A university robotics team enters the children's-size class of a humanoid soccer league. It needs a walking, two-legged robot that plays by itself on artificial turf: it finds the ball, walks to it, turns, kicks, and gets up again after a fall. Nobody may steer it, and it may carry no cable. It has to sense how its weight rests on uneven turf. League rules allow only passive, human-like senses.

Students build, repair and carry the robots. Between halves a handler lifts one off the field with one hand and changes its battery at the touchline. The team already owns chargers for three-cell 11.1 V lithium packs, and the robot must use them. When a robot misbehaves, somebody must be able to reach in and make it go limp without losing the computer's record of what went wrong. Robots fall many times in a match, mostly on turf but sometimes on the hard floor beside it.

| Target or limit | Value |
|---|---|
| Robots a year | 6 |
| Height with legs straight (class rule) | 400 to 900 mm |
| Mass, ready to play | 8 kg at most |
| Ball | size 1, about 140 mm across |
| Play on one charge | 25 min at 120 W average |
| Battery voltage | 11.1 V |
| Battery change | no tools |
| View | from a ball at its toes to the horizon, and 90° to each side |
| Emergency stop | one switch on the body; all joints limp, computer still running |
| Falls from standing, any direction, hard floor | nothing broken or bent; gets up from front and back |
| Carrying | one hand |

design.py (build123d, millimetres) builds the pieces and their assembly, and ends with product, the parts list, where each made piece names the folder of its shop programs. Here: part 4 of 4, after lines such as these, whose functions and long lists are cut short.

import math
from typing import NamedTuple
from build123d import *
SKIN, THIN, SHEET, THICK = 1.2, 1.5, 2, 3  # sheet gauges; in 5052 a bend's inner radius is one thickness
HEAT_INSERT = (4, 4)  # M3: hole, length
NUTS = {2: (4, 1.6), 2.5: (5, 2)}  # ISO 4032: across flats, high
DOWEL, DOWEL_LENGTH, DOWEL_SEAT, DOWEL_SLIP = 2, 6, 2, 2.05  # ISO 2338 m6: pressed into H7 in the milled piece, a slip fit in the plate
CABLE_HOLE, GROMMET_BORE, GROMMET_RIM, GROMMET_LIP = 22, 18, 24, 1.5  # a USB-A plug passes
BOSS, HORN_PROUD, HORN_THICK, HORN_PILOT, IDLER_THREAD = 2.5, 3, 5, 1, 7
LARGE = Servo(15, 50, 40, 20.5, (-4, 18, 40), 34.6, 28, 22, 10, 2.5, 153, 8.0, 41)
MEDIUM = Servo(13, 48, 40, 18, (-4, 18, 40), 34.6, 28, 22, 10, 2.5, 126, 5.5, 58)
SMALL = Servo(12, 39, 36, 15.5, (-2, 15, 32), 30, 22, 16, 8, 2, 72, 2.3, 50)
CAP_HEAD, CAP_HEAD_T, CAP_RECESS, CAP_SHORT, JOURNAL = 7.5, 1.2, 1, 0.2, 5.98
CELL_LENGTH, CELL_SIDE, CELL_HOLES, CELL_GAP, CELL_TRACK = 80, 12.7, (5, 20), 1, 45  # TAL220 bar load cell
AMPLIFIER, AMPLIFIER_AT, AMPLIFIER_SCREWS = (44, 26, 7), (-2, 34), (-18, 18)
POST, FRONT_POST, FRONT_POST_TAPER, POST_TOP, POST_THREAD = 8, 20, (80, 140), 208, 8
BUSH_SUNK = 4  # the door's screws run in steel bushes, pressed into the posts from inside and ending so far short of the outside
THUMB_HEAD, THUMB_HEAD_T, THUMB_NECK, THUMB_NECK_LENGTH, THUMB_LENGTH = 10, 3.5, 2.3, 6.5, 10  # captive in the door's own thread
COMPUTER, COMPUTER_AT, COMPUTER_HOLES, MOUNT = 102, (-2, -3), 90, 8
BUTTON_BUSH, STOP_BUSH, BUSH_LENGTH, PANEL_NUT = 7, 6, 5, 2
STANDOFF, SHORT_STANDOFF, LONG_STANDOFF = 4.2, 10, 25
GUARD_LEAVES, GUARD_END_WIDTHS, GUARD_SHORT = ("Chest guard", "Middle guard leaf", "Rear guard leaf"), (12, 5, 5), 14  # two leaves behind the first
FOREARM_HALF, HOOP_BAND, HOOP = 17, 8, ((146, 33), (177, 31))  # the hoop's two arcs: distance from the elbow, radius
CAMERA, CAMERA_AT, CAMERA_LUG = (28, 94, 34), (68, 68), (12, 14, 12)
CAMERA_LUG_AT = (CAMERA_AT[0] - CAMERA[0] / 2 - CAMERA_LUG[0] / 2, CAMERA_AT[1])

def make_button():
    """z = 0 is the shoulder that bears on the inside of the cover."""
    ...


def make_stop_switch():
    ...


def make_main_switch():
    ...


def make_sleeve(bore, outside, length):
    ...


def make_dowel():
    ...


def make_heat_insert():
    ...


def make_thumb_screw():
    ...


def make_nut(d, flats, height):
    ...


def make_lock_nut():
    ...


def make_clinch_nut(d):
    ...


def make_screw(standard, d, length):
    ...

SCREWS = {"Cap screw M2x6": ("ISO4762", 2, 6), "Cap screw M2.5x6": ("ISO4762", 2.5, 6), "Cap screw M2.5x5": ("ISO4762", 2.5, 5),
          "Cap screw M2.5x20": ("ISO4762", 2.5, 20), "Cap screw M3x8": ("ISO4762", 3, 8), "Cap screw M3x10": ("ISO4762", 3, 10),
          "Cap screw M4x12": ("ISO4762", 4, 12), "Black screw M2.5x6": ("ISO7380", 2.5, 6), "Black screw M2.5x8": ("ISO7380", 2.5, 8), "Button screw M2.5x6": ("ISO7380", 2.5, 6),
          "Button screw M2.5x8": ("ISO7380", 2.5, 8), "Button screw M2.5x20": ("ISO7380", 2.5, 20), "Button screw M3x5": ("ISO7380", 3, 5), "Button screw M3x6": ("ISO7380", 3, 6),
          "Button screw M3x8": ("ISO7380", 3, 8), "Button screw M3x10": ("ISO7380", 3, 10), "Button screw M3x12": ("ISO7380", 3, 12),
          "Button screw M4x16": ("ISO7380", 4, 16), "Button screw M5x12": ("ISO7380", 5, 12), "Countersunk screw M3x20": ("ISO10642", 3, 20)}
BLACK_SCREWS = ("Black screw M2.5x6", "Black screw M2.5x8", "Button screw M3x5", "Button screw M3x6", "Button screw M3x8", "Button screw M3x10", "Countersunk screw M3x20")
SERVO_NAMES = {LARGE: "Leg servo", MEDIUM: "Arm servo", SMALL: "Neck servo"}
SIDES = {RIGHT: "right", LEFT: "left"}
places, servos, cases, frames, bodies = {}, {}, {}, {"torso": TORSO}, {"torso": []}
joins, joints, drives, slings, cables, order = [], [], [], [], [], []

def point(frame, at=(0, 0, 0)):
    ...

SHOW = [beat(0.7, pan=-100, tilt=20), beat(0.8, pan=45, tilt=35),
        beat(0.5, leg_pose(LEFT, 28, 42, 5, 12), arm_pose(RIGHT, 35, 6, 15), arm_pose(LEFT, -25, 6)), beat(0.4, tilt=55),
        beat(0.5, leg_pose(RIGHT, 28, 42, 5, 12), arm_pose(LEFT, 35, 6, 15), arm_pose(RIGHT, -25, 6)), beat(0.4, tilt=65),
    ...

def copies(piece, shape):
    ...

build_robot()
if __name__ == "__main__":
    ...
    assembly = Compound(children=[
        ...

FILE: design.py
        *copies("Button", make_button()),  # Button
        *copies("Stop switch", make_stop_switch()),  # Stop switch
        *copies("Main switch", make_main_switch()),  # Main switch
        *copies("Short standoff", make_sleeve(3, STANDOFF, SHORT_STANDOFF)),  # Short standoff
        *copies("Long standoff", make_sleeve(3, STANDOFF, LONG_STANDOFF)),  # Long standoff
        *copies("Button nut", make_nut(BUTTON_BUSH, 10, PANEL_NUT)),  # Button nut
        *copies("Stop switch nut", make_nut(STOP_BUSH, 8, PANEL_NUT)),  # Stop switch nut
        *copies("Lock nut M3", make_lock_nut()),  # Lock nut M3
        *copies("Nut M2", make_nut(2, *NUTS[2])),  # Nut M2
        *copies("Nut M2.5", make_nut(2.5, *NUTS[2.5])),  # Nut M2.5
        *copies("Dowel", make_dowel()),  # Dowel
        *copies("Post bush", make_sleeve(3, STANDOFF, POST - BUSH_SUNK)),  # Post bush
        *copies("Front post bush", make_sleeve(3, STANDOFF, FRONT_POST - BUSH_SUNK)),  # Front post bush
        *copies("Heat-set insert M3", make_heat_insert()),  # Heat-set insert M3
        *copies("Thumb screw", make_thumb_screw()),  # Thumb screw
        *copies("Clinch nut M2.5", make_clinch_nut(2.5)),  # Clinch nut M2.5
        *copies("Clinch nut M3", make_clinch_nut(3)),  # Clinch nut M3
        *copies("Cap screw M2x6", make_screw(*SCREWS["Cap screw M2x6"])),  # Cap screw M2x6
        *copies("Cap screw M2.5x6", make_screw(*SCREWS["Cap screw M2.5x6"])),  # Cap screw M2.5x6
        *copies("Cap screw M2.5x5", make_screw(*SCREWS["Cap screw M2.5x5"])),  # Cap screw M2.5x5
        *copies("Cap screw M2.5x20", make_screw(*SCREWS["Cap screw M2.5x20"])),  # Cap screw M2.5x20
        *copies("Cap screw M3x8", make_screw(*SCREWS["Cap screw M3x8"])),  # Cap screw M3x8
        *copies("Cap screw M3x10", make_screw(*SCREWS["Cap screw M3x10"])),  # Cap screw M3x10
        *copies("Cap screw M4x12", make_screw(*SCREWS["Cap screw M4x12"])),  # Cap screw M4x12
        *copies("Black screw M2.5x6", make_screw(*SCREWS["Black screw M2.5x6"])),  # Black screw M2.5x6
        *copies("Black screw M2.5x8", make_screw(*SCREWS["Black screw M2.5x8"])),  # Black screw M2.5x8
        *copies("Button screw M2.5x6", make_screw(*SCREWS["Button screw M2.5x6"])),  # Button screw M2.5x6
        *copies("Button screw M2.5x8", make_screw(*SCREWS["Button screw M2.5x8"])),  # Button screw M2.5x8
        *copies("Button screw M2.5x20", make_screw(*SCREWS["Button screw M2.5x20"])),  # Button screw M2.5x20
        *copies("Button screw M3x5", make_screw(*SCREWS["Button screw M3x5"])),  # Button screw M3x5
        *copies("Button screw M3x6", make_screw(*SCREWS["Button screw M3x6"])),  # Button screw M3x6
        *copies("Button screw M3x8", make_screw(*SCREWS["Button screw M3x8"])),  # Button screw M3x8
        *copies("Button screw M3x10", make_screw(*SCREWS["Button screw M3x10"])),  # Button screw M3x10
        *copies("Button screw M3x12", make_screw(*SCREWS["Button screw M3x12"])),  # Button screw M3x12
        *copies("Button screw M4x16", make_screw(*SCREWS["Button screw M4x16"])),  # Button screw M4x16
        *copies("Button screw M5x12", make_screw(*SCREWS["Button screw M5x12"])),  # Button screw M5x12
        *copies("Countersunk screw M3x20", make_screw(*SCREWS["Countersunk screw M3x20"])),  # Countersunk screw M3x20
    ])

    BLACK, GOLD, BRIGHT, CLOTH_BLACK, FOAM_GREY = "#17171a anodised", "#cfae55 anodised", "aluminium", "#1b1c22 fabric", "#3d3d3b foam"
    AL_BENT, AL_CUT = "aluminium 5052-H32", "aluminium 6061-T6"

    def made(material, finish, *names):
        return {name: {"folder": name.lower().replace(" ", "_"), "material": material, "finish": finish} for name in names}

    def tapped(d, start, end):
        return {"male": False, "d": d, "pitch": {2: 0.4, 2.5: 0.45, 3: 0.5, 4: 0.7, 5: 0.8}[d], "from": list(start), "to": list(end)}

    def panel_thread(male, d, length):
        return {"male": male, "d": d, "pitch": 0.75, "from": [0, 0, 0], "to": [0, 0, length]}

    def bought_servo(servo, name):
        case = [tapped(3, (0, 0, CAP_RECESS - servo.boss), (0, 0, CAP_RECESS + IDLER_THREAD - servo.boss))]
        horn = [tapped(servo.thread, (x, y, servo.face), (x, y, servo.face - HORN_THICK)) for x, y in servo.ring]
        return {SERVO_NAMES[servo] + " case": {"bought": name, "finish": "#131314 plastic", "grams": servo.grams - 8, "threads": case},
                SERVO_NAMES[servo] + " horn": {"bought": name, "finish": "steel", "material": "aluminium 6061-T6", "grams": 8, "threads": horn}}

    pieces = {
        **made(AL_CUT, BLACK, "Pelvis plate", "Right side plate", "Left side plate", "Bearing housing", "Hub", "Hub collar", "Block plate", "Rear cross plate", "Front cross plate",
               "Outer thigh plate", "Inner thigh plate", "Outer shin plate", "Inner shin plate", "Knee cheek", "Right foot plate", "Left foot plate", "Cell shim",
               "Trunnion", "Leg yoke", "Idler spacer", "Shin brace"),
        **made(AL_CUT, "#6e6f72 anodised", "Hoop spacer"),
        **made(AL_CUT, BRIGHT, "Strap anchor"),
        **made("aluminium 7075-T6", BLACK, "Post", "Front post"),
        **made("alloy steel 42CrMo4", "blackened steel", *GUARD_LEAVES),
        **made(AL_BENT, BLACK, "Skirt", "Deck", "Tray", "Chest cover", "Back cover", "Seat plate", "Board carrier", "Belly plate", "Battery door", "Socket bracket",
               "Shoulder yoke", "Arm link", "Outer forearm plate", "Inner forearm plate"),
        **made(AL_BENT, "#55555a anodised", "Neck bracket"),
        **made(AL_BENT, GOLD, "Leg panel", "Wrist panel"),
        **made("brass C360", "brass", "Idler cap"),
        **made("acetal (POM)", "#1a1a1a plastic", "Guard tip"),
        **made("acetal (POM)", "#8b8d86 plastic", "Cleat"),
        **made("foam", FOAM_GREY, "Back pad", "Seat pad", "Belly pad", "Battery end pad", "Battery side pad", "Battery top pad"),
        **made("fabric", CLOTH_BLACK, "Right outer sleeve", "Right inner sleeve", "Left outer sleeve", "Left inner sleeve", "Shoulder cap", "Carry strap", "Strap core", "Pull strap"),
        **made("PA12", "#18181a plastic", "Right head shell", "Left head shell", "Battery box", "Toe bar", "Toe rail"),
        **made("FR4", "green plastic", "Power board", "Control board"),
        **made("FR4", "black plastic", "Leg hub board"),
        **bought_servo(LARGE, "Dynamixel MX-106R bus servo 11.1 V 4.8 A, 225:1, 8 N m, 12-bit absolute encoder"),
        **bought_servo(MEDIUM, "Dynamixel MX-64R bus servo 11.1 V 3.9 A, 200:1, 5.5 N m, 12-bit absolute encoder"),
        **bought_servo(SMALL, "Dynamixel MX-28R bus servo 11.1 V 1.3 A, 193:1, 2.3 N m, 12-bit absolute encoder"),
        "Servo plug": {"bought": "Molex Mini-SPOX four-pin plug 50-37-5043, 3 A, on its lead", "finish": "#ecebe4 plastic", "material": "PA6", "grams": 0.4},
        "Idler bearing outer ring": {"bought": "flanged ball bearing MF106ZZ 6x10x3", "finish": "steel", "material": "bearing steel 100Cr6", "grams": 0.5},
        "Idler bearing inner ring": {"bought": "flanged ball bearing MF106ZZ 6x10x3", "finish": "steel", "material": "bearing steel 100Cr6", "grams": 0.3},
        "Hub bearing outer ring": {"bought": "crossed roller bearing CRBT305A 30x41x5", "finish": "steel", "material": "bearing steel 100Cr6", "grams": 8},
        "Hub bearing inner ring": {"bought": "crossed roller bearing CRBT305A 30x41x5", "finish": "steel", "material": "bearing steel 100Cr6", "grams": 7},
        "Load cell": {"bought": "bar load cell TAL220 20 kg", "finish": "#9a9c96 anodised", "material": AL_CUT, "grams": 28,
                      "threads": [tapped(d, (x, 0, 0), (x, 0, -CELL_SIDE)) for hole in CELL_HOLES for d, x in ((5, hole), (4, CELL_LENGTH - hole))]},
        "Load cell amplifier": {"bought": "four-channel load cell amplifier module, RS-485, 12 V 0.3 W", "finish": "black plastic", "grams": 10,
                                "threads": [tapped(3, (x, 0, 0), (x, 0, -AMPLIFIER[2])) for x in AMPLIFIER_SCREWS]},
        "Camera": {"bought": "USB camera 1920 x 1080, 5 V 1.5 W", "finish": "#26262c plastic", "grams": 70,
                   "threads": [tapped(3, (CAMERA_LUG_AT[0] - CAMERA_AT[0], -CAMERA_LUG[1] / 2, 0), (CAMERA_LUG_AT[0] - CAMERA_AT[0], CAMERA_LUG[1] / 2, 0))]},
        "Battery": {"bought": "lithium-polymer battery pack 3S 11.1 V 5 Ah, with a 60 A protection and balancing board and its thermistor inside, XT60 lead", "finish": "#2c2c30 plastic", "grams": 390},
        "Battery plug": {"bought": "XT60 plug, 60 A, on the pack's lead", "finish": "#e0b81e plastic", "material": "PA6", "grams": 3.5},
        "Battery socket": {"bought": "XT60E-M panel socket, 60 A", "finish": "#e0b81e plastic", "material": "PA6", "grams": 6},
        "Computer": {"bought": "single-board computer 102 x 102 with cooler, fan and storage, 19 V 25 W", "finish": "#20402c plastic", "grams": 210},
        "USB plug": {"bought": "angled USB-A plug, on its lead", "finish": "black plastic", "grams": 4},
        "Power plug": {"bought": "angled barrel plug 5.5 x 2.5, 5 A", "finish": "black plastic", "grams": 4},
        "Radio stick": {"bought": "USB wireless network stick, 5 V 1 W", "finish": "black plastic", "grams": 3},
        "Service socket": {"bought": "snap-in twin USB-A panel socket, with a header lead", "finish": "black plastic", "grams": 7},
        "Rubber mount": {"bought": "anti-vibration mount 8 x 8, M3 inserts", "finish": "black rubber", "grams": 1.5, "threads": [tapped(3, (0, 0, 0), (0, 0, MOUNT))]},

        **{name: {"bought": f"rubber grommet {GROMMET_BORE} x {CABLE_HOLE}, for a {panel} mm panel", "finish": "black rubber", "material": "rubber"}
           for name, panel in (("Deck grommet", SHEET), ("Plate grommet", THICK))},
        "Converter": {"bought": "step-up converter module 12 V to 19 V 60 W", "finish": BRIGHT, "grams": 45},
        "Blue lamp": {"bought": "LED 5", "finish": "#2f6bff plastic"},
        "Red lamp": {"bought": "LED 5", "finish": "#ff3b24 plastic"},
        "Green lamp": {"bought": "LED 5", "finish": "#a8e6c8 plastic"},
        "Button": {"bought": "momentary push button switch, M7 bush, 24 V 0.5 A", "finish": "black plastic", "grams": 3, "threads": [panel_thread(True, BUTTON_BUSH, BUSH_LENGTH)]},
        "Stop switch": {"bought": "latching toggle switch, M6 bush, 24 V 3 A", "finish": "steel", "material": "PA6", "grams": 4, "threads": [panel_thread(True, STOP_BUSH, BUSH_LENGTH)]},
        "Button nut": {"bought": "panel nut M7x0.75", "finish": "blackened steel", "threads": [panel_thread(False, BUTTON_BUSH, PANEL_NUT)]},
        "Stop switch nut": {"bought": "panel nut M6x0.75", "finish": "blackened steel", "threads": [panel_thread(False, STOP_BUSH, PANEL_NUT)]},
        "Main switch": {"bought": "SWITCH rocker"},
        "Short standoff": {"bought": f"STANDOFF M3x{SHORT_STANDOFF}", "finish": "blackened steel"},
        "Long standoff": {"bought": f"STANDOFF M3x{LONG_STANDOFF}"},
        "Lock nut M3": {"bought": "ISO10511 M3"},
        **{f"Nut M{d}": {"bought": f"ISO4032 M{d}"} for d in NUTS},
        "Dowel": {"bought": f"ISO2338 {DOWEL}x{DOWEL_LENGTH}", "finish": "blackened steel"},
        "Heat-set insert M3": {"bought": f"INSERT M3x{HEAT_INSERT[1]}"},
        "Post bush": {"bought": f"STANDOFF M3x{POST - BUSH_SUNK}"},
        "Front post bush": {"bought": f"STANDOFF M3x{FRONT_POST - BUSH_SUNK}"},
        "Thumb screw": {"bought": "captive knurled thumb screw M3 x 10, waisted", "finish": "blackened steel", "material": "steel C45",
                        "threads": [{"male": True, "d": 3, "pitch": 0.5, "from": [0, 0, -THUMB_NECK_LENGTH], "to": [0, 0, -THUMB_LENGTH]}]},
        "Clinch nut M2.5": {"bought": "CLINCH M2.5", "finish": "blackened steel"},
        "Clinch nut M3": {"bought": "CLINCH M3"},
        **{name: {"bought": f"{standard} M{d}x{length}", "finish": "blackened steel" if name in BLACK_SCREWS else "zinc steel"} for name, (standard, d, length) in SCREWS.items()},
    }

    product = {
        "name": "Soccer humanoid",
        "yearly": 6,
        "pieces": pieces,
        "bodies": bodies,
        "joins": joins,
        # Each range is the whole of that axis. The controller keeps the limbs apart: the two hips turn out by 38 degrees together, shared as a step needs;
        # inward roll and ankle roll need the legs spread, outward hip roll the arm raised, the last 11 degrees of the knee a squat,
        # and the last of the tilt the head turned ahead. In a fall it tips the head back, behind the guards.
        # Horns go on by their index marks, and each joint's zero is stored in a jig.
        "joints": joints,
        "drives": drives,
        "tools": [{"on": f"Outer forearm plate-{k + 1}", "at": point(frames[f"{s} forearm"], (0, 0, -sum(HOOP[1]))), "payload_kg": 0} for k, s in enumerate(SIDES.values())],
        "slings": slings,
        # Battery rail: 3S pack, 11.1 V, through the XT60 behind the door, which isolates it, to the 30 A blade fuse on the power board.
        # Servo rail: 11.1 V, 30 A, through the power board's two transistors, which the stop switch and the main switch both open.
        #   Each servo has its own driver and encoder, and no brake. No leg or arm servo's current passes another's socket: each has its own
        #   four-wire lead (ground, rail, RS-485 pair; 0.35 mm2) from its own Mini-SPOX plug, behind a resetting fuse that holds 3 A and passes a stall for seconds.
        #   From the power board: both hip yaws (4.8 A at stall), shoulder pitches, shoulder rolls and elbows (3.9 A), and pan with tilt after it (2.6 A together).
        #   To each leg: a 20 A blade fuse, XT30 plugs, 2 x 1.5 mm2 and a bus pair, to the hub board in the thigh; 7 A in a step, 14.4 A with three servos
        #   stalled in a kick, 24 A for a moment with all five. From the hub board: hip roll, hip pitch, knee, ankle pitch, and ankle roll with the
        #   load cell amplifier (0.03 A) and its four cells after it.
        # Computer rail: 11.1 V, 5 A fuse, main switch, converter to 19 V 3 A for the computer and its fan. The control board reads this rail, and sounds its buzzer under 10.2 V.
        # USB, 5 V 0.5 A each from the computer: the camera, the radio, the service socket, and the control board with the inertial sensor, bus driver, lamps and buttons.
        #   On the control board a TVS array stands behind the USB socket, and another behind the bus plug.
        "cables": cables,
        "balances": True,
        "order": order,
        "show": SHOW,
        "spec": {"grams": 7200, "volts": 11.1, "watts": 120, "run_hours": 0.42},
    }
